We supply schools and teaching laboratories with titration stands and have no holder of our own for burettes. We need a double burette clamp that fixes to the upright rod of a stand and holds one or two burettes.

1. Volume is 30,000 a year. Factory cost, with tooling spread over four years, should be €5 or less.
2. It holds burettes of 12 to 18 mm outside diameter, with centres at least 150 mm apart so that two flasks fit below. One hand works the clamp while the other lays a burette in or takes it out, and the second burette isn't disturbed.
3. Scales stay readable from the front, and the tubes stand parallel to the rod within 1 degree.
4. A wet tube doesn't slip under 5 N along its length. A sideways push of 3 N at its tap, 300 mm below the clamp's middle, doesn't lift it off its seat.
5. Loading takes no more than 15 N from any finger. Pupils will also force whatever moves against the end of its travel with 50 N.
6. Our rods are 12 to 12.7 mm; customers also have rods from 6.35 to 14 mm. The clamp goes on from the side, because other fittings sit above it.
7. Fixed to the rod by hand, with about 1 N m, it carries 50 N along the rod.
8. Mass is 250 g at most. Packed, it fits a box of 280 x 140 x 70 mm.
9. It is used at 5 to 40 °C and wiped with water, mild detergent or 70% ethanol. Whatever touches the glass can be renewed without tools.
10. Our shop makes metal laboratory hardware. Each piece may pass through one machining jig only, and assembly is by hand without presses.

# The design

## What the tubes and the hand demand

A full 50 ml burette weighs only about 1.5 N. The push at the tap is the harder case, so each tube needs two supports well apart in height. I put two fixed posts 107 mm apart at each end of a plate, with a moving jaw near each.

A 3 N push outward, 300 mm below the middle, tends to lift the tube off the lower fixed post. Moments about the upper post give the least jaw force: 3 × 353.5 / (2 × 53.5) = 9.9 N a jaw. The finger limit of 15 N caps the spring from the other side.

On the rod, 1 N m on a greased M8 thread gives a thrust of about 1,000 N. That load sizes the hook.

## Choosing the grip, the rod seat and the metal

| Choice | Taken | Set aside, and why |
|---|---|---|
| Burette grip | Two sprung levers an end, pinched together | Screw jaws, one at each height, can't be opened together with one hand. A single sprung lever, pushed with 13 N at 117 mm from the rod, would put 1.5 N m on the clamp; a pinch balances itself |
| Springs | One between both levers of an end | One for each lever doubles the count to 120,000 a year, and the two jaws could press unequally |
| Rod seat | Open hook with a V, and a screw | A closed ring can't go on from the side |
| Frame and levers | Die-cast aluminium | Zinc is 2.4 times as dense: roughly 150 g of castings would become 360 g. Pressed steel needs a hook, four posts and two pivots joined on. Nylon would creep in the hook, where I estimate 95 MPa |

## Two levers on one pivot

The plate lies across the rod, with fixed posts at x = ±77.5 and y = ±53.5 mm and a pivot at x = ±65 mm. Each lever carries its jaw post 53.6 mm from the pivot and its finger point 73.2 mm from it.

A pinch swings the levers toward the centre line, and their jaws move outward. After 30 degrees a straight channel is open, 21 mm wide at its narrowest, enough for the 18 mm tube. At rest a round seat under each jaw lands on the end of the body. At full swing a lug meets the inside of the end wall, so a hard squeeze can't overwind the spring. Leaving out what the spring takes, that stop carries at most 50 × 73.2 / 16.6 = 220 N.

With 14 mm tubes the burette centres stand 178 mm apart.

## A spring between two limits

The spring is 2 mm wire with 4.6 coils of 18 mm mean diameter, and gives 10.5 N mm a degree. It is wound 24 degrees at rest and 84 degrees with both levers open.

- Finger force fully open: 10.5 × 84 / 73.2 = 12 N, or 13.3 N with a tenth for friction.
- Jaw force: about 12, 14.5 and 20 N on tubes of 12, 14 and 18 mm.
- Wire stress: 32 × 882 / (π × 2³) × 1.09 for curvature = 1,220 MPa, about 60% of music wire's strength.

Stiffness follows the fourth power of the wire. At 1.8 mm the jaw force on a 12 mm tube falls to 8 N, under the 9.9 N needed. At 2.2 mm the finger force is 17.6 N, over the limit.

The coil is wound left-handed so that a pinch tightens it. Fully wound, it still clears the 14 mm hubs by about 0.7 mm a side.

## A pivot on an unmachined boss

Each piece gets one machining jig, so the pivot bosses stay as cast. A steel bush, 9.9 mm outside and 8.3 mm inside, covers each boss and gives the levers a smooth, greased bearing in eyes reamed to 10 mm.

An M4 screw from behind clamps the bush against a shoulder. The boss ends 0.5 mm short of the bush's floor, so the clamping force runs through the bush. The levers keep 0.5 mm of end play between the bush's flange and that shoulder, with one nylon washer between the hubs and one in front of them.

## Rubber that sets the line

The fixed sleeves have a waist that places the tube about 9.5 mm in front of their seats. The jaw sleeves are plain tapers, which leave that position to the waists. All are closed EPDM caps stretched over ribbed cores. Their bores are 0.4 mm smaller than the cores, which holds them without glue, so they pull off by hand. Nothing crosses the front of the scale.

## Hook, V and screw

The mouth is 14.5 mm wide, so a 14 mm rod passes with 0.5 mm to spare. The V has flanks at 90 degrees to each other. The screw reaches 27 mm below its knob, about 1.5 mm more than the 6.35 mm rod needs.

Two 3.5 mm cheeks, a channel and a spine down the hook's closed side carry the thrust. It returns through the thread close by, so it doesn't bend the long plate.

The V is left as cast. Its 0.5 degree draft leans the rod by 0.5 × √2 = 0.7 degrees. Machining it would remove the lean but take a second set-up.

## Making 30,000 a year

| Piece | Material | Process | What it asks of the shape |
|---|---|---|---|
| Body | Aluminium A380, powder coated | Die casting, one side slide; three holes tapped in one jig | Hollow back, 2 mm rim, 2.5 mm skin, draft |
| Inner and outer levers | Aluminium A380, powder coated | Die casting; hub faced and eye reamed in one set-up | No undercuts, rounded finger edges |
| Torsion springs | Spring steel, zinc plated | Coiling, stress relief, baking | Straight legs, index 9 |
| Pivot bushes | Steel C10C, zinc plated | Cold heading and extrusion | Even wall, flange at one end |
| Sleeves | EPDM | Compression moulding | Core pin; a waist that strips |
| Clamp screw | Steel C10C, zinc plated | Cold heading, thread rolling | Small head, plain shank below it |
| Wing knob | PA6 | Injection moulding round the screw's head | Wings cored from below |

Bought parts are two ISO 7045 M4 x 10 screws and four nylon washers, 10.2 x 14 x 0.5 mm.

## Putting it together by hand

1. Stand a greased bush on its flange. Add the outer lever, a washer and the spring.
2. Add the inner lever, turned 24 degrees past its rest, where the spring is slack. Add the second washer.
3. Pinch the tabs to wind the spring, and slide the pack over its boss from behind.
4. Fit the pivot screw with threadlocker, because the levers rub on the bush it holds. Repeat at the other end.
5. Push on the eight sleeves and run in the wing screw.

## Check against the brief

| Need | Verdict |
|---|---|
| 30,000 a year, €5 | Not costed. Dies, one spring an end and as-cast V and bosses serve it, but piece prices, assembly time and tooling spread over 120,000 clamps must be summed before release |
| 12 to 18 mm tubes, one hand on the clamp, ends independent | Met for size and independence: the jaws open to 21 mm or more. One hand's reach across the tabs is to be tested |
| Centres 150 mm apart | Met: 176 mm or more |
| Scale readable | Met: the front is clear |
| Parallel within 1 degree | Met by the nominal shape, 0.7 degrees; moulding and casting spread to be tested |
| 5 N along a wet tube | To be tested. With a tenth lost at the pivots, the four contacts on a 12 mm tube sum to 45 N, so the rubber's friction must reach 0.11 |
| 3 N at the tap | Met in the plane of the plate with a spring of nominal torque: 3.4 N on a 12 mm tube, with a tenth of the jaw force lost to friction. A spring 10% weak leaves almost no margin, so its drawing must bind the torque within that. Front to back, to be tested: the waist's flank alone gives about 3 N of the 9.9 N needed at the lower post. If friction doesn't supply the rest, the waists must be deeper |
| 15 N a finger | Met at the finger point, 13.3 N. Missed at the tab's inner end, 59 mm from the pivot: 10.5 × 84 × 1.1 / 59 = 16.4 N. The tab must begin at least 65 mm out, further if the spring runs strong |
| 50 N squeeze | To be tested at both ends of the levers' travel; levers estimated at 0.6 of yield. Missed at the knob by estimate: 2 × 50 N × 17 mm = 1.7 N m at the wing tips, and the hook yields near 1.6 N m |
| Rods 6.35 to 14 mm, from the side | Met: the mouth is 14.5 mm wide, and the screw reaches 1.5 mm further than the thinnest rod needs |
| 50 N along the rod at 1 N m | Met by calculation: 2.4 × 1,000 × 0.15 = 360 N |
| 250 g | Met: 213 g |
| Box | Met: 246 x 120 x 60 mm at rest, 67 mm high with the screw backed clear of the mouth |
| Temperature and cleaning | To be tested; coating, plating and EPDM are chosen for it |
| Glass contacts renewed without tools | Met: the sleeves pull off |
| One jig a piece, hand assembly | Met, if the body's jig is open on both faces: the M8 hole is tapped from the front, the M4 holes from behind |

Some weak spots stay open. The hook is estimated to begin yielding near 1.6 N m, so the knob is for fingers only, and either the hook must be thicker or the knob shorter. The screw has no retainer and can come right out; it needs one, unless the buyer agrees to a loose screw. Bleach attacks the bare aluminium in the bores and threads, so the instructions must rule it out. The finger points stand about 100 mm apart at rest, a wide reach for small hands, which needs a trial with pupils; if they can't span it, the tabs must move closer.

design.py (build123d, millimetres) builds the pieces and their assembly, and ends with product, the parts list, where each made piece names the folder of its shop programs. Its other words: bodies: what moves as one, the first standing still; joins: how the copies of a body hold; joints: a tree, each at 0 in the pose drawn; holds_by: the pair that keeps a setting, or hand, or load; stops: copies that meet at the end of a range; springs: their two ends; order: each copy with the way it comes from, and how far; show: about six seconds of the product at work; stands: false if it is held, hung or bolted down; comes_out: pulls right out; yearly: how many are made in a year; spec: the ratings, loads, sizes and flows of such a product.

FILE: design.py
"""Double burette clamp: a die-cast butterfly plate with a pair of sprung levers at each end."""
from functools import cache
from math import hypot, radians, tan

from build123d import *


# Heights count from the seats of the sleeves. The points of an outline end in their corner radius.
DRAFT, CORE_DRAFT, LEAST_DRAFT = 1.5, 3, 1
SLOPE = tan(radians(DRAFT))
UP, FROM_X = (Align.CENTER, Align.CENTER, Align.MIN), (Align.MIN, Align.CENTER)

# Body
POST_X, POST_Y, CORNER_R = 77.5, 53.5, 6.5
WAIST, WAIST_R, ARM_ANGLE, END_R, END_ANGLE = 31, 28, 66, 20, 8
RIDGE, RIDGE_R, ROOF_ANGLE, BACK, EDGE_R = 4.8, 40, 6, -6.3, 1.5
TRIM_Y = POST_Y + CORNER_R - 0.3  # trimming the gates leaves a small flat on two corners
GAP_W, GAP_Z = 56, -2  # the levers pass under the end wall, clear of the gap's ends
COLLAR_D, COLLAR_TOP, COLLAR_R, SEAT_H = 12.5, 6.5, 0.8, 4
SCREW_D, SCREW_PITCH = 8, 1.25
RECESS_D, RECESS_H = 8.4, 2  # room in the collar for the screw's plain shank
SKIN, WALL, RIB, RIB_L, RIB_Z = 2.5, 2, 2, 86, -1.5  # hollow back with one rib
POST_D, POST_H = 6.5, 14  # cores of the sleeves
KNURLS, KNURL_D, KNURL_PROUD, KNURL_H = 5, 2.4, 0.3, 12  # ribs that key a sleeve and let its air out

# Hook: its mouth and V take stand rods from 6.35 to 14, among them the standard one (rod 12: 12 to 12.7)
HOOK_W, HOOK_LEAN, CHEEK, CHEEK_R, HOOK_Z = 21, 0.3, 3.5, 1, -34.5
VEE_Z, LIP_Z, LIP_X, CEILING, THROAT_X, CHANNEL_X, CHEEK_X = -26.5, -21.1, -8.6, -6.6, 7.2, 9.2, 16.5
VEE_R, FLANK_R = 2, 6  # the V's corners are rounded against cracks
LEAD_IN = 1
VEE_DRAFT = 0.5  # the V is left as cast; its draft leans the rod by 0.7 degrees
LIP = [(LIP_X, BACK, 0), (LIP_X + 0.4, -24, 0)]
CHEEK_LINE = [*LIP, (-6.8, HOOK_Z, 2.5), (7.5, HOOK_Z, 2.5), (10.8, -30.5, 3), (CHEEK_X, BACK, 0)]
CHANNEL_LINE = [*LIP, (0, VEE_Z - 6.5, 4), (CHANNEL_X - 0.3, -29, 4), (CHANNEL_X, BACK, 0)]
SPINE_W, SPINE_X = 5.5, 20  # a rib down the hook's back carries the screw's thrust
SPINE_LINE = [(0, BACK, 0), (0, VEE_Z - 3, 0), (4, VEE_Z - 3, 0), (SPINE_X - 0.5, -19.5, 8), (SPINE_X, BACK, 0)]

# Levers, about their pivot
PIVOT_X = 65
WEB_TOP, WEB_BACK, TAB_TOP, TAB_X, LEVER_R = -2.5, -5.5, 2, 35.5, 0.5
JAW, SEAT_D, TIP, FINGER = (24.5, 47.7), 12.4, (58.3, 55), (52.5, 51)  # at rest the jaw's seat lies against the body
CUP_D, CUP_BORE, CUP_R, RIM_Z = 24.5, 21.5, 4, -6.2
CUP_Z = -17
HEEL_X, SEAT_POCKET_D, SEAT_POCKET_H = -3, 7, 3  # heel of the web and cored seat
BLADE_LINE = [(HEEL_X, 15.5, 3), (5.5, 6.7, 0), (JAW[0], 23, 1), (JAW[0], 42.3, 15), (47.5, 42.8, 6), (*TIP, 0.8), (56.7, 56.5, 0.8),
              (49.3, 47.9, 3), (31, 47, 2), (29.8, 50, 0), (18.7, 45, 0), (16.6, 26, 6), (HEEL_X, 24, 3)]
SWELL_H = 1.2  # the web is thicker behind, from its root to the seat
SWELL_LINE = [(0, 13, 1), (9, 13, 4), (23, 24, 2), (23, 43, 0), (19.2, 43, 0), (17.2, 25.4, 6), (-2, 23.3, 2)]
ROOT_TOP, ROOT_X = 0, -13  # the inner lever's root steps up over the spring, inside the body
ROOT_LINE = [(6.5, 0, 0), (6.5, 6, 3), (2, 17, 1), (HEEL_X, 17, 1), (ROOT_X, 8, 8), (ROOT_X, -2.5, 1), (0, -2.5, 0)]
FLOOR, BUTTRESS, BUTTRESS_D, BUTTRESS_SLOPE = 2, (3, -9), 16, 0.25  # the cup's floor, and its tie to the web
NOTCH_Y = 3  # a leg of the spring leaves the cup here
LUG, LUG_D, LUG_H, SWING = (0.3, 18), 4, 2, 30  # the lug meets the end wall at full swing

# Pivot: both levers turn, greased, on a steel bush that a screw clamps over a boss of the body
PIVOT_D, PLAY, END_PLAY, HUB_D, EYE_CHAMFER = 10, 0.1, 0.5, 14, 0.5
HUB_SPLIT, HUB_END = -8, -17.5  # the faced ends of the inner and the outer hub
SHIM_D, SHIM_BORE, SHIM_T = 14, 10.2, 0.5  # nylon thrust washers
BOSS_D, BUSH_BORE, FLANGE_D, FLANGE_T, FLANGE_BORE = 8, 8.3, 14, 1.5, 4.5
PIVOT_SCREW_D, PIVOT_SCREW_L, TAP_DRILL, TAP_DEPTH, HOLE_DEPTH = 4, 10, 3.3, 11.5, 14
FACE_PLAY = END_PLAY / 5
SHIM_GAP = SHIM_T + 2 * FACE_PLAY
SHOULDER_Z, FLANGE_Z = ROOT_TOP + SHIM_GAP, HUB_END - FACE_PLAY
BOSS_END = FLANGE_Z + 0.5

# Torsion spring: RATE N mm a degree, wound PRELOAD degrees tighter than it is made; 12 N at a tab fully open, 12 to 20 N a jaw on the glass
WIRE, COIL_D, COIL_PITCH, COILS, LEG, PRELOAD, RATE = 2, 18, 2.15, 4.6, 18, 24, 10.5
STUD_X, STUD_D, STUD_H, TAIL_W, SPRING_ROOF = -15, 4, 3, 6, -2.8  # a stud on each lever takes one leg
STUD_Y, SPRING_FLOOR = (COIL_D + WIRE + STUD_D) / 2, CUP_Z + FLOOR
SPRING_Z = (SPRING_ROOF + SPRING_FLOOR - COILS * COIL_PITCH) / 2
LEG_ANGLE = 360 * (COILS % 1) - 180  # between the legs: the rear one ends behind the middle of the plate
INNER_STUD, OUTER_STUD = Vector(STUD_X, -STUD_Y), Vector(STUD_X, STUD_Y).rotate(Axis.Z, LEG_ANGLE)

# Sleeves: the jaws open to 22, for burettes of 12 to 18
SLEEVE_H, CROWN = 16, 1.7
SPOOL_FOOT_D, SPOOL_WAIST_D, SPOOL_TOP_D, SPOOL_BANDS = 12.2, 8.8, 11.2, (4.5, 9.5, 14)
CAP_FOOT_D, CAP_TOP_D = 10.8, 9.5
STRETCH = 0.4  # the bore is so much smaller than its post

# Knob and clamp screw
KNOB_Z, KNOB_H, KNOB_SPAN, KNOB_HUB_D, WING_D, SCALLOP_R = 14, 11.5, 34, 12.5, 7.6, 7
KNOB_WALL = 1.8  # the wings are cored from below
SCREW_L, NECK_L, HEAD_AF, HEAD_H, POINT = 27, 4, 8.5, 5.5, 0.8  # the screw's length and head
LAND = 1.2


def rounded(points):
    """A face through (x, y, corner radius) points."""
    with BuildSketch() as face:
        Polygon(*[p[:2] for p in points], align=None)
        for x, y, radius in points:
            if radius:
                fillet(face.vertices().sort_by_distance((x, y))[0], radius)
    return face.sketch


def boss(d, height, end_r=0, slope=SLOPE):
    """A drafted round boss, d across at z = 0; it hangs down if its height is negative."""
    with BuildPart() as part:
        with BuildSketch(Plane.XZ):
            add(rounded([(0, 0, 0), (d / 2, 0, 0), (d / 2 - abs(height) * slope, height, end_r), (0, height, 0)]))
        revolve(axis=Axis.Z)
    return part.part


def post():
    """The ribbed core of a sleeve, with a blend at its root."""
    r = POST_D / 2
    with BuildPart() as part:
        with BuildSketch(Plane.XZ):
            add(rounded([(0, -1, 0), (r + 1, -1, 0), (r + 1, 0, 0), (r, 0, 0.8), (r - POST_H * SLOPE, POST_H, 1), (0, POST_H, 0)]))
        revolve(axis=Axis.Z)
        with Locations((0, 0, -0.5)), PolarLocations(r + KNURL_PROUD - KNURL_D / 2, KNURLS):
            add(boss(KNURL_D, KNURL_H, 0.7))
    return part.part


def body_plan():
    inner, crown, outer = (Vector(POST_X, POST_Y) + Vector(CORNER_R, 0).rotate(Axis.Z, a) for a in (90 + ARM_ANGLE, 90, -END_ANGLE))
    root = (inner.X - (inner.Y - WAIST / 2) / tan(radians(ARM_ANGLE)), WAIST / 2)
    nose = (outer.X - outer.Y * tan(radians(END_ANGLE)), 0)
    with BuildSketch() as plan:
        with BuildLine():
            Polyline((0, WAIST / 2), (0, 0), nose, outer)
            ThreePointArc(outer, crown, inner)
            FilletPolyline(inner, root, (0, WAIST / 2), radius=WAIST_R)
        make_face()
        mirror(about=Plane.XZ)
        mirror(about=Plane.YZ)
        fillet([v for v in plan.vertices() if abs(v.Y) < 0.1 and abs(v.X) > 1], END_R)
    return plan.sketch


def roof(ridge):
    """All that lies under the plate's two slopes."""
    reach = POST_Y + 2 * CORNER_R
    eaves = ridge - reach * tan(radians(ROOF_ANGLE))
    with BuildPart() as part:
        with BuildSketch(Plane.YZ):
            add(rounded([(-reach, BACK - 1, 0), (reach, BACK - 1, 0), (reach, eaves, 0), (0, ridge, RIDGE_R), (-reach, eaves, 0)]))
        extrude(amount=2 * POST_X, both=True)
    return part.part


def rim(faces):
    """The edges round a patch of faces."""
    return [e for f in faces for e in f.edges() if sum(e in g.edges() for g in faces) == 1]


def crest(part):
    """The edges between a part's roof and its walls."""
    return rim([f for f in part.faces() if f.normal_at().Z > 0.9 and f.center().Z > GAP_Z / 2])


@cache
def body_hollow():
    """The room behind the plate."""
    with BuildPart() as room:
        with BuildSketch(Plane.XY.offset(BACK)):
            add(body_plan())
            offset(amount=-WALL)
        extrude(amount=RIDGE - BACK, taper=CORE_DRAFT)
        add(roof(RIDGE - SKIN), mode=Mode.INTERSECT)
        with BuildSketch(Plane.XY.offset(RIB_Z)):
            SlotOverall(RIB_L, RIB)
        extrude(amount=RIDGE - RIB_Z, taper=-CORE_DRAFT, mode=Mode.SUBTRACT)
        fillet(crest(room.part), 0.8)
        with BuildSketch(Plane.XY.offset(BACK)):  # gaps in the end walls
            with GridLocations(2 * POST_X, 0, 2, 1):
                Rectangle(2 * CORNER_R, GAP_W)
        extrude(amount=GAP_Z - BACK, taper=CORE_DRAFT)
        with BuildSketch(Plane.XY.offset(BACK)):  # the bridge over the hook, and the roots of its cheeks and spine
            with Locations((LIP_X, 0)):
                Rectangle(CHANNEL_X - LIP_X, HOOK_W + 2 * HOOK_LEAN, align=FROM_X)
                with GridLocations(0, HOOK_W - CHEEK - HOOK_LEAN, 1, 2):
                    Rectangle(CHEEK_X - LIP_X, CHEEK + 3 * HOOK_LEAN, align=FROM_X)
                Rectangle(SPINE_X - LIP_X, SPINE_W, align=FROM_X)
        extrude(amount=RIDGE - BACK, taper=-DRAFT, mode=Mode.SUBTRACT)
    return room.part


def throat():
    """The inside of the hook, widening toward its slide; the named sizes hold at its narrow end."""
    start, out = -HOOK_W / 2 - 1, LIP_X - 3
    with BuildPart() as room:
        for y in (start, WAIST / 2 + 1):
            wider, drop = (y - start) * tan(radians(LEAST_DRAFT)), (y - start) * tan(radians(VEE_DRAFT)) * 2**0.5
            wall, top, apex, lip = THROAT_X + wider, CEILING + wider, VEE_Z - drop, LIP_Z - drop
            with BuildSketch(Plane.XZ.offset(-y)):
                add(rounded([(out, lip - 3 - LEAD_IN, 0), (LIP_X + LEAD_IN, lip, 1), (apex - lip, lip, 0.8), (0, apex, VEE_R),
                             (wall, apex + wall, FLANK_R), (wall, top, 3), (out, top, 0)]))
        loft(ruled=True)
    return room.part


def spine():
    with BuildPart() as part:
        with BuildSketch(Plane.XZ):
            add(rounded(SPINE_LINE))
        extrude(amount=SPINE_W / 2, both=True)
        draft(part.faces().filter_by(Plane.XZ), -Plane.XY.offset(BACK), LEAST_DRAFT)
    return part.part


def hook():
    """Two cheeks and a spine, joined by a channel."""
    y = HOOK_W / 2
    with BuildPart() as part:
        with BuildSketch(Plane.XZ):
            add(rounded(CHEEK_LINE))
        extrude(amount=HOOK_W, both=True)
        with BuildSketch(Plane.YZ.offset(-HOOK_W)):
            Polygon((y - CHEEK, HOOK_Z), (y, HOOK_Z), (y + HOOK_LEAN, BACK), (y - CHEEK - 2 * HOOK_LEAN, BACK), align=None)
            mirror(about=Plane.YZ)
        extrude(amount=2 * HOOK_W, mode=Mode.INTERSECT)
        fillet([e for e in part.edges() if abs(e.center().Y) > y - 0.1 and e.center().Z < BACK - 1], CHEEK_R)
        with BuildSketch(Plane.XZ):
            add(rounded(CHANNEL_LINE))
        extrude(amount=y - CHEEK / 2, both=True)
        add(spine())
    return part.part


@cache
def body_blank():
    """The body without its holes."""
    with BuildPart() as body:
        with BuildSketch(Plane.XY.offset(BACK)):
            add(body_plan())
        extrude(amount=RIDGE + 1 - BACK, taper=CORE_DRAFT)
        add(roof(RIDGE), mode=Mode.INTERSECT)
        fillet(crest(body.part), EDGE_R)
        with Locations((0, 0, COLLAR_TOP - SEAT_H)):
            add(boss(COLLAR_D, SEAT_H, 0.7))
        fillet([e for e in body.edges() if hypot(e.center().X, e.center().Y) < COLLAR_D and e.bounding_box().max.Z < RIDGE], COLLAR_R)
        with GridLocations(2 * POST_X, 2 * POST_Y, 2, 2):
            with Locations((0, 0, -SEAT_H)):
                add(boss(SPOOL_FOOT_D + 2 * SEAT_H * SLOPE, SEAT_H))
            add(post())
        add(body_hollow(), mode=Mode.SUBTRACT)
        with Locations((PIVOT_X, 0, SHOULDER_Z), (-PIVOT_X, 0, SHOULDER_Z)):
            Cylinder(SHIM_D / 2, RIDGE - SKIN / 2 - SHOULDER_Z, align=UP)
            add(boss(BOSS_D, BOSS_END - SHOULDER_Z, 0.5, tan(radians(LEAST_DRAFT))))
        add(hook())
        add(throat(), mode=Mode.SUBTRACT)
        split(bisect_by=Plane.XZ.offset(-TRIM_Y))
    return body.part


def make_body():
    with BuildPart() as body:
        add(body_blank())
        with Locations((0, 0, COLLAR_TOP)):
            CounterBoreHole(SCREW_D / 2, RECESS_D / 2, RECESS_H, COLLAR_TOP - CEILING + 1)
        with Locations((PIVOT_X, 0, BOSS_END), (-PIVOT_X, 0, BOSS_END)):
            Cylinder(PIVOT_SCREW_D / 2, TAP_DEPTH, align=UP, mode=Mode.SUBTRACT)
            Cylinder(TAP_DRILL / 2, HOLE_DEPTH, align=UP, mode=Mode.SUBTRACT)
    return body.part


def seat_pocket():
    return Pos(*JAW, WEB_BACK) * boss(SEAT_POCKET_D, SEAT_POCKET_H, 1.5)


@cache
def blade():
    """What both levers share: web, finger tab, jaw post and stop lug."""
    with BuildPart() as part:
        with BuildSketch(Plane.XY.offset(WEB_BACK)):
            add(rounded(BLADE_LINE))
        extrude(amount=TAB_TOP - WEB_BACK)
        draft(part.faces().filter_by(Plane.XY, reverse=True), Plane.XY.offset(WEB_BACK), DRAFT)
        with BuildSketch(Plane.XZ):
            add(rounded([(-TAB_X, WEB_TOP, 0), (TAB_X, WEB_TOP, 1.5), (TAB_X + 0.3, TAB_TOP, 0), (-TAB_X, TAB_TOP, 0)]))
        extrude(amount=2 * TAB_X, both=True, mode=Mode.SUBTRACT)
        fillet(rim([f for f in part.faces() if f.normal_at().Z > 2 * SLOPE]), LEVER_R)
        with Locations((*JAW, WEB_BACK)):
            add(boss(SEAT_D, -WEB_BACK, LEVER_R))
        with BuildSketch(Plane.XY.offset(WEB_BACK)):
            add(rounded(SWELL_LINE))
        extrude(amount=-SWELL_H, taper=2 * CORE_DRAFT)
        with Locations(JAW):
            add(post())
        add(seat_pocket(), mode=Mode.SUBTRACT)
        with Locations((*LUG, WEB_TOP)):
            add(boss(LUG_D, LUG_H))
    return part.part


def tail(stud):
    """The plan of the arm that carries a spring stud."""
    with BuildSketch() as plan:
        SlotCenterPoint(stud / 2, stud, TAIL_W)
    return plan.sketch


def eye(end):
    """A lever's reamed bore, with a lead-in for the bush at the hub's rear end."""
    r = PIVOT_D / 2
    with BuildPart() as bore:
        with BuildSketch(Plane.XZ):
            Polygon((0, end), (r + EYE_CHAMFER, end), (r, end + EYE_CHAMFER), (r, ROOT_TOP), (0, ROOT_TOP), align=None)
        revolve(axis=Axis.Z)
    return bore.part


def coil_relief():
    """The room under the inner lever's root."""
    return Pos(0, 0, WEB_BACK) * boss(CUP_BORE, SPRING_ROOF - WEB_BACK, 0.5)


def make_inner_lever():
    with BuildPart() as lever:
        with BuildSketch(Plane.XY.offset(WEB_BACK)):
            add(rounded(ROOT_LINE))
        extrude(amount=ROOT_TOP - WEB_BACK)
        draft(lever.faces().filter_by(Plane.XY, reverse=True), Plane.XY.offset(WEB_BACK), DRAFT)
        add(blade() - Cylinder(CUP_BORE / 2, CUP_D, mode=Mode.PRIVATE))
        add(coil_relief(), mode=Mode.SUBTRACT)
        with BuildSketch(Plane.XY.offset(SPRING_ROOF)):
            Circle(HUB_D / 2)
            add(tail(INNER_STUD))
        extrude(amount=ROOT_TOP - SPRING_ROOF)
        with Locations((0, 0, SPRING_ROOF)):
            add(boss(HUB_D, HUB_SPLIT - SPRING_ROOF))
            with Locations(INNER_STUD):
                add(boss(STUD_D, -STUD_H, LEVER_R))
        add(eye(HUB_SPLIT), mode=Mode.SUBTRACT)
    return lever.part


def cup_room():
    """The inside of the outer lever's cup, and the notch for a leg of the spring."""
    with BuildPart() as room:
        with Locations((0, 0, ROOT_TOP)):
            add(boss(CUP_BORE + 2 * (ROOT_TOP - RIM_Z) * SLOPE, SPRING_FLOOR - ROOT_TOP, 1.5))
        with BuildSketch(Plane.XY.offset(WEB_BACK)):
            with Locations(Rot(Z=LEG_ANGLE)), Locations((0, NOTCH_Y)):
                Rectangle(CUP_D, CUP_D - NOTCH_Y, align=(Align.MAX, Align.MIN))
        extrude(amount=SPRING_FLOOR - WEB_BACK, taper=CORE_DRAFT)
    return room.part


def make_outer_lever():
    with BuildPart() as lever:
        add(blade().mirror(Plane.XZ))
        with BuildSketch(Plane.XY.offset(RIM_Z)):  # the rim lies lower than the webs, so that the other lever passes
            add(rounded([(x, -y, radius) for x, y, radius in BLADE_LINE]))
            with Locations(BUTTRESS):
                Circle(BUTTRESS_D / 2, mode=Mode.INTERSECT)
        extrude(amount=WEB_BACK - RIM_Z, dir=(0, 0, 1))
        with Locations((0, 0, RIM_Z)):
            add(boss(CUP_D, CUP_Z - RIM_Z, CUP_R))
            with Locations(BUTTRESS):
                add(boss(BUTTRESS_D, CUP_Z - RIM_Z, CUP_R, BUTTRESS_SLOPE))
        add(cup_room(), mode=Mode.SUBTRACT)
        with BuildSketch(Plane.XY.offset(SPRING_FLOOR)):
            add(tail(OUTER_STUD))
        extrude(amount=-FLOOR)
        with Locations((0, 0, SPRING_FLOOR)):
            add([boss(HUB_D, HUB_SPLIT - SHIM_GAP - SPRING_FLOOR), boss(HUB_D, HUB_END - SPRING_FLOOR)])
            with Locations(OUTER_STUD):
                add(boss(STUD_D, STUD_H, LEVER_R))
        add(eye(HUB_END), mode=Mode.SUBTRACT)
    return lever.part


def make_spring():
    """Wound to the left, so that a pinch tightens the coil."""
    with BuildPart() as spring:
        with BuildLine() as path:
            coil = Helix(COIL_PITCH, COILS * COIL_PITCH, COIL_D / 2, lefthand=True, mode=Mode.PRIVATE).rotate(Axis.Z, 90)
            first = Line(coil @ 0 - Vector(LEG, 0), coil @ 0)
            add(coil)
            PolarLine(coil @ 1, LEG, 180 - LEG_ANGLE)
        with BuildSketch(Plane(first @ 0, z_dir=first % 0)):
            Circle(WIRE / 2)
        sweep(path=path.wire())
    return spring.part


def sleeve(flank):
    """A closed rubber sleeve whose outside runs through these points."""
    bore, depth = (POST_D - STRETCH) / 2, POST_H + 0.2
    with BuildPart() as part:
        with BuildSketch(Plane.XZ):
            add(rounded([(0, depth, 0), (bore - depth * SLOPE, depth, 0.5), (bore, 0, 1), *flank, (0, SLEEVE_H + CROWN, 0)]))
        revolve(axis=Axis.Z)
    return part.part


def make_waisted_sleeve():
    foot, waist, top = SPOOL_BANDS
    return sleeve([(SPOOL_FOOT_D / 2, 0, 0), (SPOOL_FOOT_D / 2, foot, 2), (SPOOL_WAIST_D / 2, waist, 7),
                   (SPOOL_TOP_D / 2, top, 2), (SPOOL_TOP_D / 2, SLEEVE_H, 0.4)])


def make_plain_sleeve():
    return sleeve([(CAP_FOOT_D / 2, 0, 0), (CAP_TOP_D / 2, SLEEVE_H, 0.4)])


def make_clamp_screw():
    """Its origin lies in the knob's underside; the hexagon takes the knob's torque."""
    with BuildPart() as screw:
        with Locations((0, 0, -SCREW_L)):
            Cylinder(SCREW_D / 2, SCREW_L + NECK_L, align=UP)
        chamfer(screw.edges().sort_by(Axis.Z)[0], POINT)
        with BuildSketch(Plane.XY.offset(NECK_L)):
            RegularPolygon(HEAD_AF / 2, 6, major_radius=False)
        extrude(amount=HEAD_H)
    return screw.part


def knob_plan():
    """A round hub and two round wings, with scallops that touch both."""
    tip, wing, hub = Vector((KNOB_SPAN - WING_D) / 2, 0), WING_D / 2 + SCALLOP_R, KNOB_HUB_D / 2 + SCALLOP_R
    x = (tip.X**2 + hub**2 - wing**2) / (2 * tip.X)
    scallop = Vector(x, (hub**2 - x**2) ** 0.5)
    on_hub, on_wing = scallop * (1 - SCALLOP_R / hub), scallop + (tip - scallop) * (SCALLOP_R / wing)
    with BuildSketch() as plan:
        with BuildLine():
            Polyline((0, KNOB_HUB_D / 2), (0, 0), (KNOB_SPAN / 2, 0))
            RadiusArc((KNOB_SPAN / 2, 0), on_wing, -WING_D / 2)
            RadiusArc(on_wing, on_hub, SCALLOP_R)
            RadiusArc(on_hub, (0, KNOB_HUB_D / 2), -KNOB_HUB_D / 2)
        make_face()
        mirror(about=Plane.XZ)
        mirror(about=Plane.YZ)
    return plan.sketch


def knob_pockets():
    with BuildPart() as pockets:
        with BuildSketch() as plan:
            add(knob_plan())
            offset(amount=-KNOB_WALL)
            split(bisect_by=Plane.YZ.offset(KNOB_HUB_D / 2))
            fillet(plan.vertices().group_by(Axis.X)[0], 0.8)
        extrude(amount=KNOB_H - KNOB_WALL)
        draft(pockets.faces().filter_by(Plane.XY, reverse=True), Plane.XY, LEAST_DRAFT)
        fillet(pockets.edges().group_by(Axis.Z)[-1], 0.5)
        mirror(about=Plane.YZ)
    return pockets.part


def make_knob():
    with BuildPart() as knob:
        extrude(knob_plan(), KNOB_H, taper=LEAST_DRAFT)
        fillet(knob.edges().group_by(Axis.Z)[-1], 0.5)
        add([knob_pockets(), make_clamp_screw()], mode=Mode.SUBTRACT)
    return knob.part


def make_pivot_screw():
    """ISO 7045 pan head screw."""
    with BuildPart() as screw:
        Cylinder(4, 3.1, align=UP)
        fillet(screw.edges().sort_by(Axis.Z)[-1], 1.7)
        with BuildSketch(screw.faces().sort_by(Axis.Z)[-1]):
            Rectangle(4.4, 1)
            Rectangle(1, 4.4)
        extrude(amount=-2, mode=Mode.SUBTRACT)
        with Locations((0, 0, -PIVOT_SCREW_L)):
            Cylinder(PIVOT_SCREW_D / 2, PIVOT_SCREW_L, align=UP)
    return screw.part


def make_bush():
    """Its origin lies in the flange's bearing face; its rim seats on the body."""
    with BuildPart() as bush:
        Cylinder((PIVOT_D - PLAY) / 2, SHOULDER_Z - FLANGE_Z, align=UP)
        chamfer(bush.edges().sort_by(Axis.Z)[-1], 0.2)
        Cylinder(BUSH_BORE / 2, SHOULDER_Z - FLANGE_Z, align=UP, mode=Mode.SUBTRACT)
        with BuildSketch():
            Circle(FLANGE_D / 2)
            Circle(FLANGE_BORE / 2, mode=Mode.SUBTRACT)
        extrude(amount=-FLANGE_T)
    return bush.part


def make_thrust_washer():
    with BuildPart() as washer:
        Cylinder(SHIM_D / 2, SHIM_T, align=UP)
        Hole(SHIM_BORE / 2)
    return washer.part


SEAT_Z = -HOOK_Z
ENDS = [Location((PIVOT_X, 0, SEAT_Z)), Location((-PIVOT_X, 0, SEAT_Z), (0, 0, 180))]

if __name__ == "__main__":
    inner, outer, spring, bush = make_inner_lever(), make_outer_lever(), make_spring(), make_bush()
    washer, screw, spool, cap = make_thrust_washer(), make_pivot_screw(), make_waisted_sleeve(), make_plain_sleeve()
    assembly = Compound(children=[
        Location((0, 0, SEAT_Z)) * make_body(),  # Body-1
        *[end * inner for end in ENDS],  # Inner lever
        *[end * outer for end in ENDS],  # Outer lever
        *[end * Pos(0, 0, SPRING_Z) * Rot(Z=LEG_ANGLE) * spring for end in ENDS],  # Torsion spring
        *[end * Pos(0, 0, FLANGE_Z) * bush for end in ENDS],  # Pivot bush
        *[end * Pos(0, 0, z + FACE_PLAY) * washer for z in (HUB_SPLIT - SHIM_GAP, ROOT_TOP) for end in ENDS],  # Thrust washer
        *[end * Location((0, 0, FLANGE_Z - FLANGE_T), (180, 0, 0)) * screw for end in ENDS],  # Pivot screw
        *[end * Pos(POST_X - PIVOT_X, side * POST_Y) * spool for end in ENDS for side in (1, -1)],  # Waisted sleeve
        *[end * Pos(JAW[0], side * JAW[1]) * cap for end in ENDS for side in (1, -1)],  # Plain sleeve
        Location((0, 0, SEAT_Z + KNOB_Z)) * make_clamp_screw(),  # Clamp screw-1
        Location((0, 0, SEAT_Z + KNOB_Z)) * make_knob(),  # Wing knob-1
    ])


def at(end, x, y, z):
    """A point given about one end's pivot, in the product's frame."""
    return [round(v, 2) for v in (ENDS[end] * Pos(x, y, z)).position]


def jaw_pack(n):
    """Both levers go onto the bush spread PRELOAD degrees past their rest, so that the spring drops in slack.
    A pinch then winds it, and the pack is slid over its boss."""
    spread = {"at": at(n - 1, 0, 0, 0), "axis": [0, 0, 1], "angle": PRELOAD}
    above = {"from": [0, 0, 1], "travel": 45}
    return [{"group": f"jaws {n}", "steps": [
                {"put": [f"Pivot bush-{n}"]},
                *[{"put": [f"{piece}-{n}"], **above} for piece in ("Outer lever", "Thrust washer", "Torsion spring")],
                {"put": [f"Inner lever-{n}"], **above, "turn": spread}, {"put": [f"Thrust washer-{n + 2}"], **above}]},
            *[{"put": [what], "from": [0, 0, -1], "travel": 45} for what in (f"@jaws {n}", f"Pivot screw-{n}")]]


def tab_act(act, kind, start, stop, other):
    """One lever of the right end moves while the hand keeps the other at this angle; friction takes a tenth either way."""
    side, held = (1, "Outer") if kind == "Inner" else (-1, "Inner")
    sense = 1.1 if stop > start else -0.9
    return {"act": act, "joint": f"right {kind.lower()}", "from": start, "to": stop, "after": {f"right {held.lower()}": other},
            "grip": f"{kind} lever-1", "at": at(0, FINGER[0], side * FINGER[1], -2), "hold": f"{held} lever-1",
            "by": ["Torsion spring-1", [f"{kind} lever-1", "Pivot bush-1"]], "source": "worked",
            "curve": [[angle, round(sense * RATE * (PRELOAD + other + angle) / hypot(*FINGER), 1)] for angle in (start, stop)]}


CASTING = {"material": "aluminium A380", "finish": "#d9d9dd paint"}
RUBBER = {"material": "rubber EPDM", "finish": "#334d9c plastic"}
HEADED = {"material": "cold-heading steel C10C", "finish": "zinc steel"}
END_NAMES = ("right", "left")
LEVERS = [(f"{name} {kind.lower()}", f"{kind} lever-{end + 1}", f"Plain sleeve-{2 * end + n}", end, side)
          for end, name in enumerate(END_NAMES) for n, kind, side in ((1, "Inner", 1), (2, "Outer", -1))]
TIP_Z, ROD_D, ON_GLASS = KNOB_Z - SCREW_L, 12, 15  # on a 50 ml burette each lever stands ON_GLASS degrees open
# The screw's angle with the knob on the collar, and with the tip on the rod, clear of the hook's mouth, and out of the thread
SCREW_IN, ROD_MET, SCREW_OPEN, SCREW_OUT = (round(360 * lift / SCREW_PITCH) for lift in (
    COLLAR_TOP - KNOB_Z, VEE_Z + ROD_D * (0.5 + 0.5**0.5) - TIP_Z, BACK - TIP_Z, COLLAR_TOP + 1 - TIP_Z))
ROD_TIGHT = ROD_MET - 60
THREAD = ["Clamp screw-1", "Body-1"]
KNOB_GRIP = {"joint": "screw", "grip": "Wing knob-1", "at": [13, 0, SEAT_Z + KNOB_Z + KNOB_H / 2], "hold": "Body-1", "source": "worked"}

product = {
    "name": "Double burette clamp",
    "yearly": 30000,
    "pieces": {
        "Body": {"folder": "body", **CASTING,
                 "threads": [{"male": False, "d": SCREW_D, "pitch": SCREW_PITCH, "from": [0, 0, COLLAR_TOP - RECESS_H], "to": [0, 0, BACK]}]},
        "Inner lever": {"folder": "inner_lever", **CASTING},
        "Outer lever": {"folder": "outer_lever", **CASTING},
        # music wire, zinc plated and passivated black
        "Torsion spring": {"folder": "spring", "material": "spring steel", "finish": "blackened steel"},
        "Pivot bush": {"folder": "pivot_bush", **HEADED},
        "Waisted sleeve": {"folder": "waisted_sleeve", **RUBBER},
        "Plain sleeve": {"folder": "plain_sleeve", **RUBBER},
        "Clamp screw": {"folder": "clamp_screw", **HEADED,
                        "threads": [{"male": True, "d": SCREW_D, "pitch": SCREW_PITCH, "from": [0, 0, -SCREW_L], "to": [0, 0, -RECESS_H]}]},
        "Wing knob": {"folder": "wing_knob", "material": "PA6", "finish": "#1c8ae6 plastic"},
        "Pivot screw": {"bought": "ISO7045 M4x10"},
        "Thrust washer": {"bought": "nylon shim washer 10.2 x 14 x 0.5", "material": "PA6", "finish": "white plastic", "grams": 0.04},
    },
    "bodies": {"frame": ["Body-1"], "knob": ["Wing knob-1", "Clamp screw-1"], **{body: [lever, cap] for body, lever, cap, *_ in LEVERS}},
    "joins": [["Wing knob-1", "Clamp screw-1", "overmould"],
              *[[f"Waisted sleeve-{n}", "Body-1", "press"] for n in (1, 2, 3, 4)],
              *[[cap, lever, "press"] for _, lever, cap, *_ in LEVERS],
              *[[f"Pivot screw-{n}", "Body-1", "glue"] for n in (1, 2)]],  # threadlocker, since the levers rub on the bush
    "joints": [{"name": "screw", "type": "screw", "on": "frame", "moves": "knob", "at": [0, 0, SEAT_Z], "axis": [0, 0, 1],
                "pitch": SCREW_PITCH, "range": [SCREW_IN, SCREW_OUT], "comes_out": True, "holds_by": THREAD},
               *[{"name": body, "type": "hinge", "on": "frame", "moves": body, "at": at(end, 0, 0, WEB_TOP),
                  "axis": [0, 0, -side], "range": [0, SWING]} for body, *_, end, side in LEVERS]],
    "stops": [{"joint": "screw", "at": SCREW_IN, "between": ["Wing knob-1", "Body-1"]},
              *[{"joint": body, "at": angle, "between": [lever, "Body-1"]} for body, lever, *_ in LEVERS for angle in (0, SWING)]],
    "springs": [{"copy": f"Torsion spring-{end + 1}", "from": [f"{name} outer", at(end, *Vector(-LEG, COIL_D / 2, SPRING_Z).rotate(Axis.Z, LEG_ANGLE))],
                 "to": [f"{name} inner", at(end, -LEG, -COIL_D / 2, SPRING_Z + COILS * COIL_PITCH)]} for end, name in enumerate(END_NAMES)],
    "order": [{"put": ["Body-1"]}, *jaw_pack(1), *jaw_pack(2),
              *[{"put": [f"{piece}-{n}" for n in (1, 2, 3, 4)], "from": [0, 0, 1], "travel": 25} for piece in ("Waisted sleeve", "Plain sleeve")],
              # the knob is moulded round the screw's head
              {"group": "wing screw", "steps": [{"put": ["Clamp screw-1"]}, {"put": ["Wing knob-1"], "from": [0, 0, 1], "travel": 15}]},
              {"put": ["@wing screw"], "from": [0, 0, 1], "travel": 30}],
    "show": [*[{"move": {"screw": angle}, "seconds": 1.2} for angle in (720, ROD_TIGHT)],
             *[{"move": {f"{name} inner": angle, f"{name} outer": angle}, "seconds": 1} for name in END_NAMES for angle in (SWING, 0)]],
    "stands": False,
    "spec": {
        "size": [246, 120, 60], "grams": 213, "wetted": [], "meets": ["water", "ethanol"], "range_c": [5, 40],
        "mates": [["Body-1", "rod 12"]],
        "loads": [{"joint": "right inner", "newtons": 50}, {"joint": "right outer", "newtons": 50}, {"joint": "screw", "newton_metres": 1},
                  # the thrust of 1 N m on a greased thread; it returns through the thread and doesn't bend the plate
                  {"on": "Body-1", "newtons": 1000, "way": [0, 0, -1], "at": [0, 0, SEAT_Z + VEE_Z]}],
        "acts": [
            {"act": "open the clamp screw", **KNOB_GRIP, "from": 0, "to": SCREW_OPEN, "by": [THREAD, "grease"],
             "curve": [[0, 8], [30, 5], [SCREW_OPEN, 5]]},
            {"act": "put on the stand rod", "mate": "rod 12", "grip": "Body-1", "at": [30, 0, SEAT_Z], "by": ["weight"],
             "curve": [[0, 2], [20, 2]], "source": "worked"},
            {"act": "tighten on the rod", **KNOB_GRIP, "from": SCREW_OPEN, "to": ROD_TIGHT, "by": [THREAD, "stand rod"],
             "curve": [[SCREW_OPEN, 5], [ROD_MET, 5], [ROD_MET - 30, 300], [ROD_TIGHT, 800]]},
            # a pinch swings both levers of an end against their one spring; it is listed lever by lever
            tab_act("spring clamp, first tab", "Outer", 0, SWING, 0),
            tab_act("spring clamp", "Inner", 0, SWING, SWING),
            {"act": "lay the burette in", "mate": "burette 50 ml", "hold": "Body-1", "by": ["weight"],
             "curve": [[0, 1.5], [20, 1.5]], "source": "worked"},
            tab_act("let one jaw close on the glass", "Inner", SWING, ON_GLASS, SWING),
            tab_act("let the other jaw close on the glass", "Outer", SWING, ON_GLASS, ON_GLASS),
            {"act": "loosen on the rod", **KNOB_GRIP, "from": ROD_TIGHT, "to": ROD_MET + 180, "by": [THREAD, "stand rod"],
             "curve": [[ROD_TIGHT, 500], [ROD_MET - 30, 200], [ROD_MET, 5], [ROD_MET + 180, 5]]}]},
}
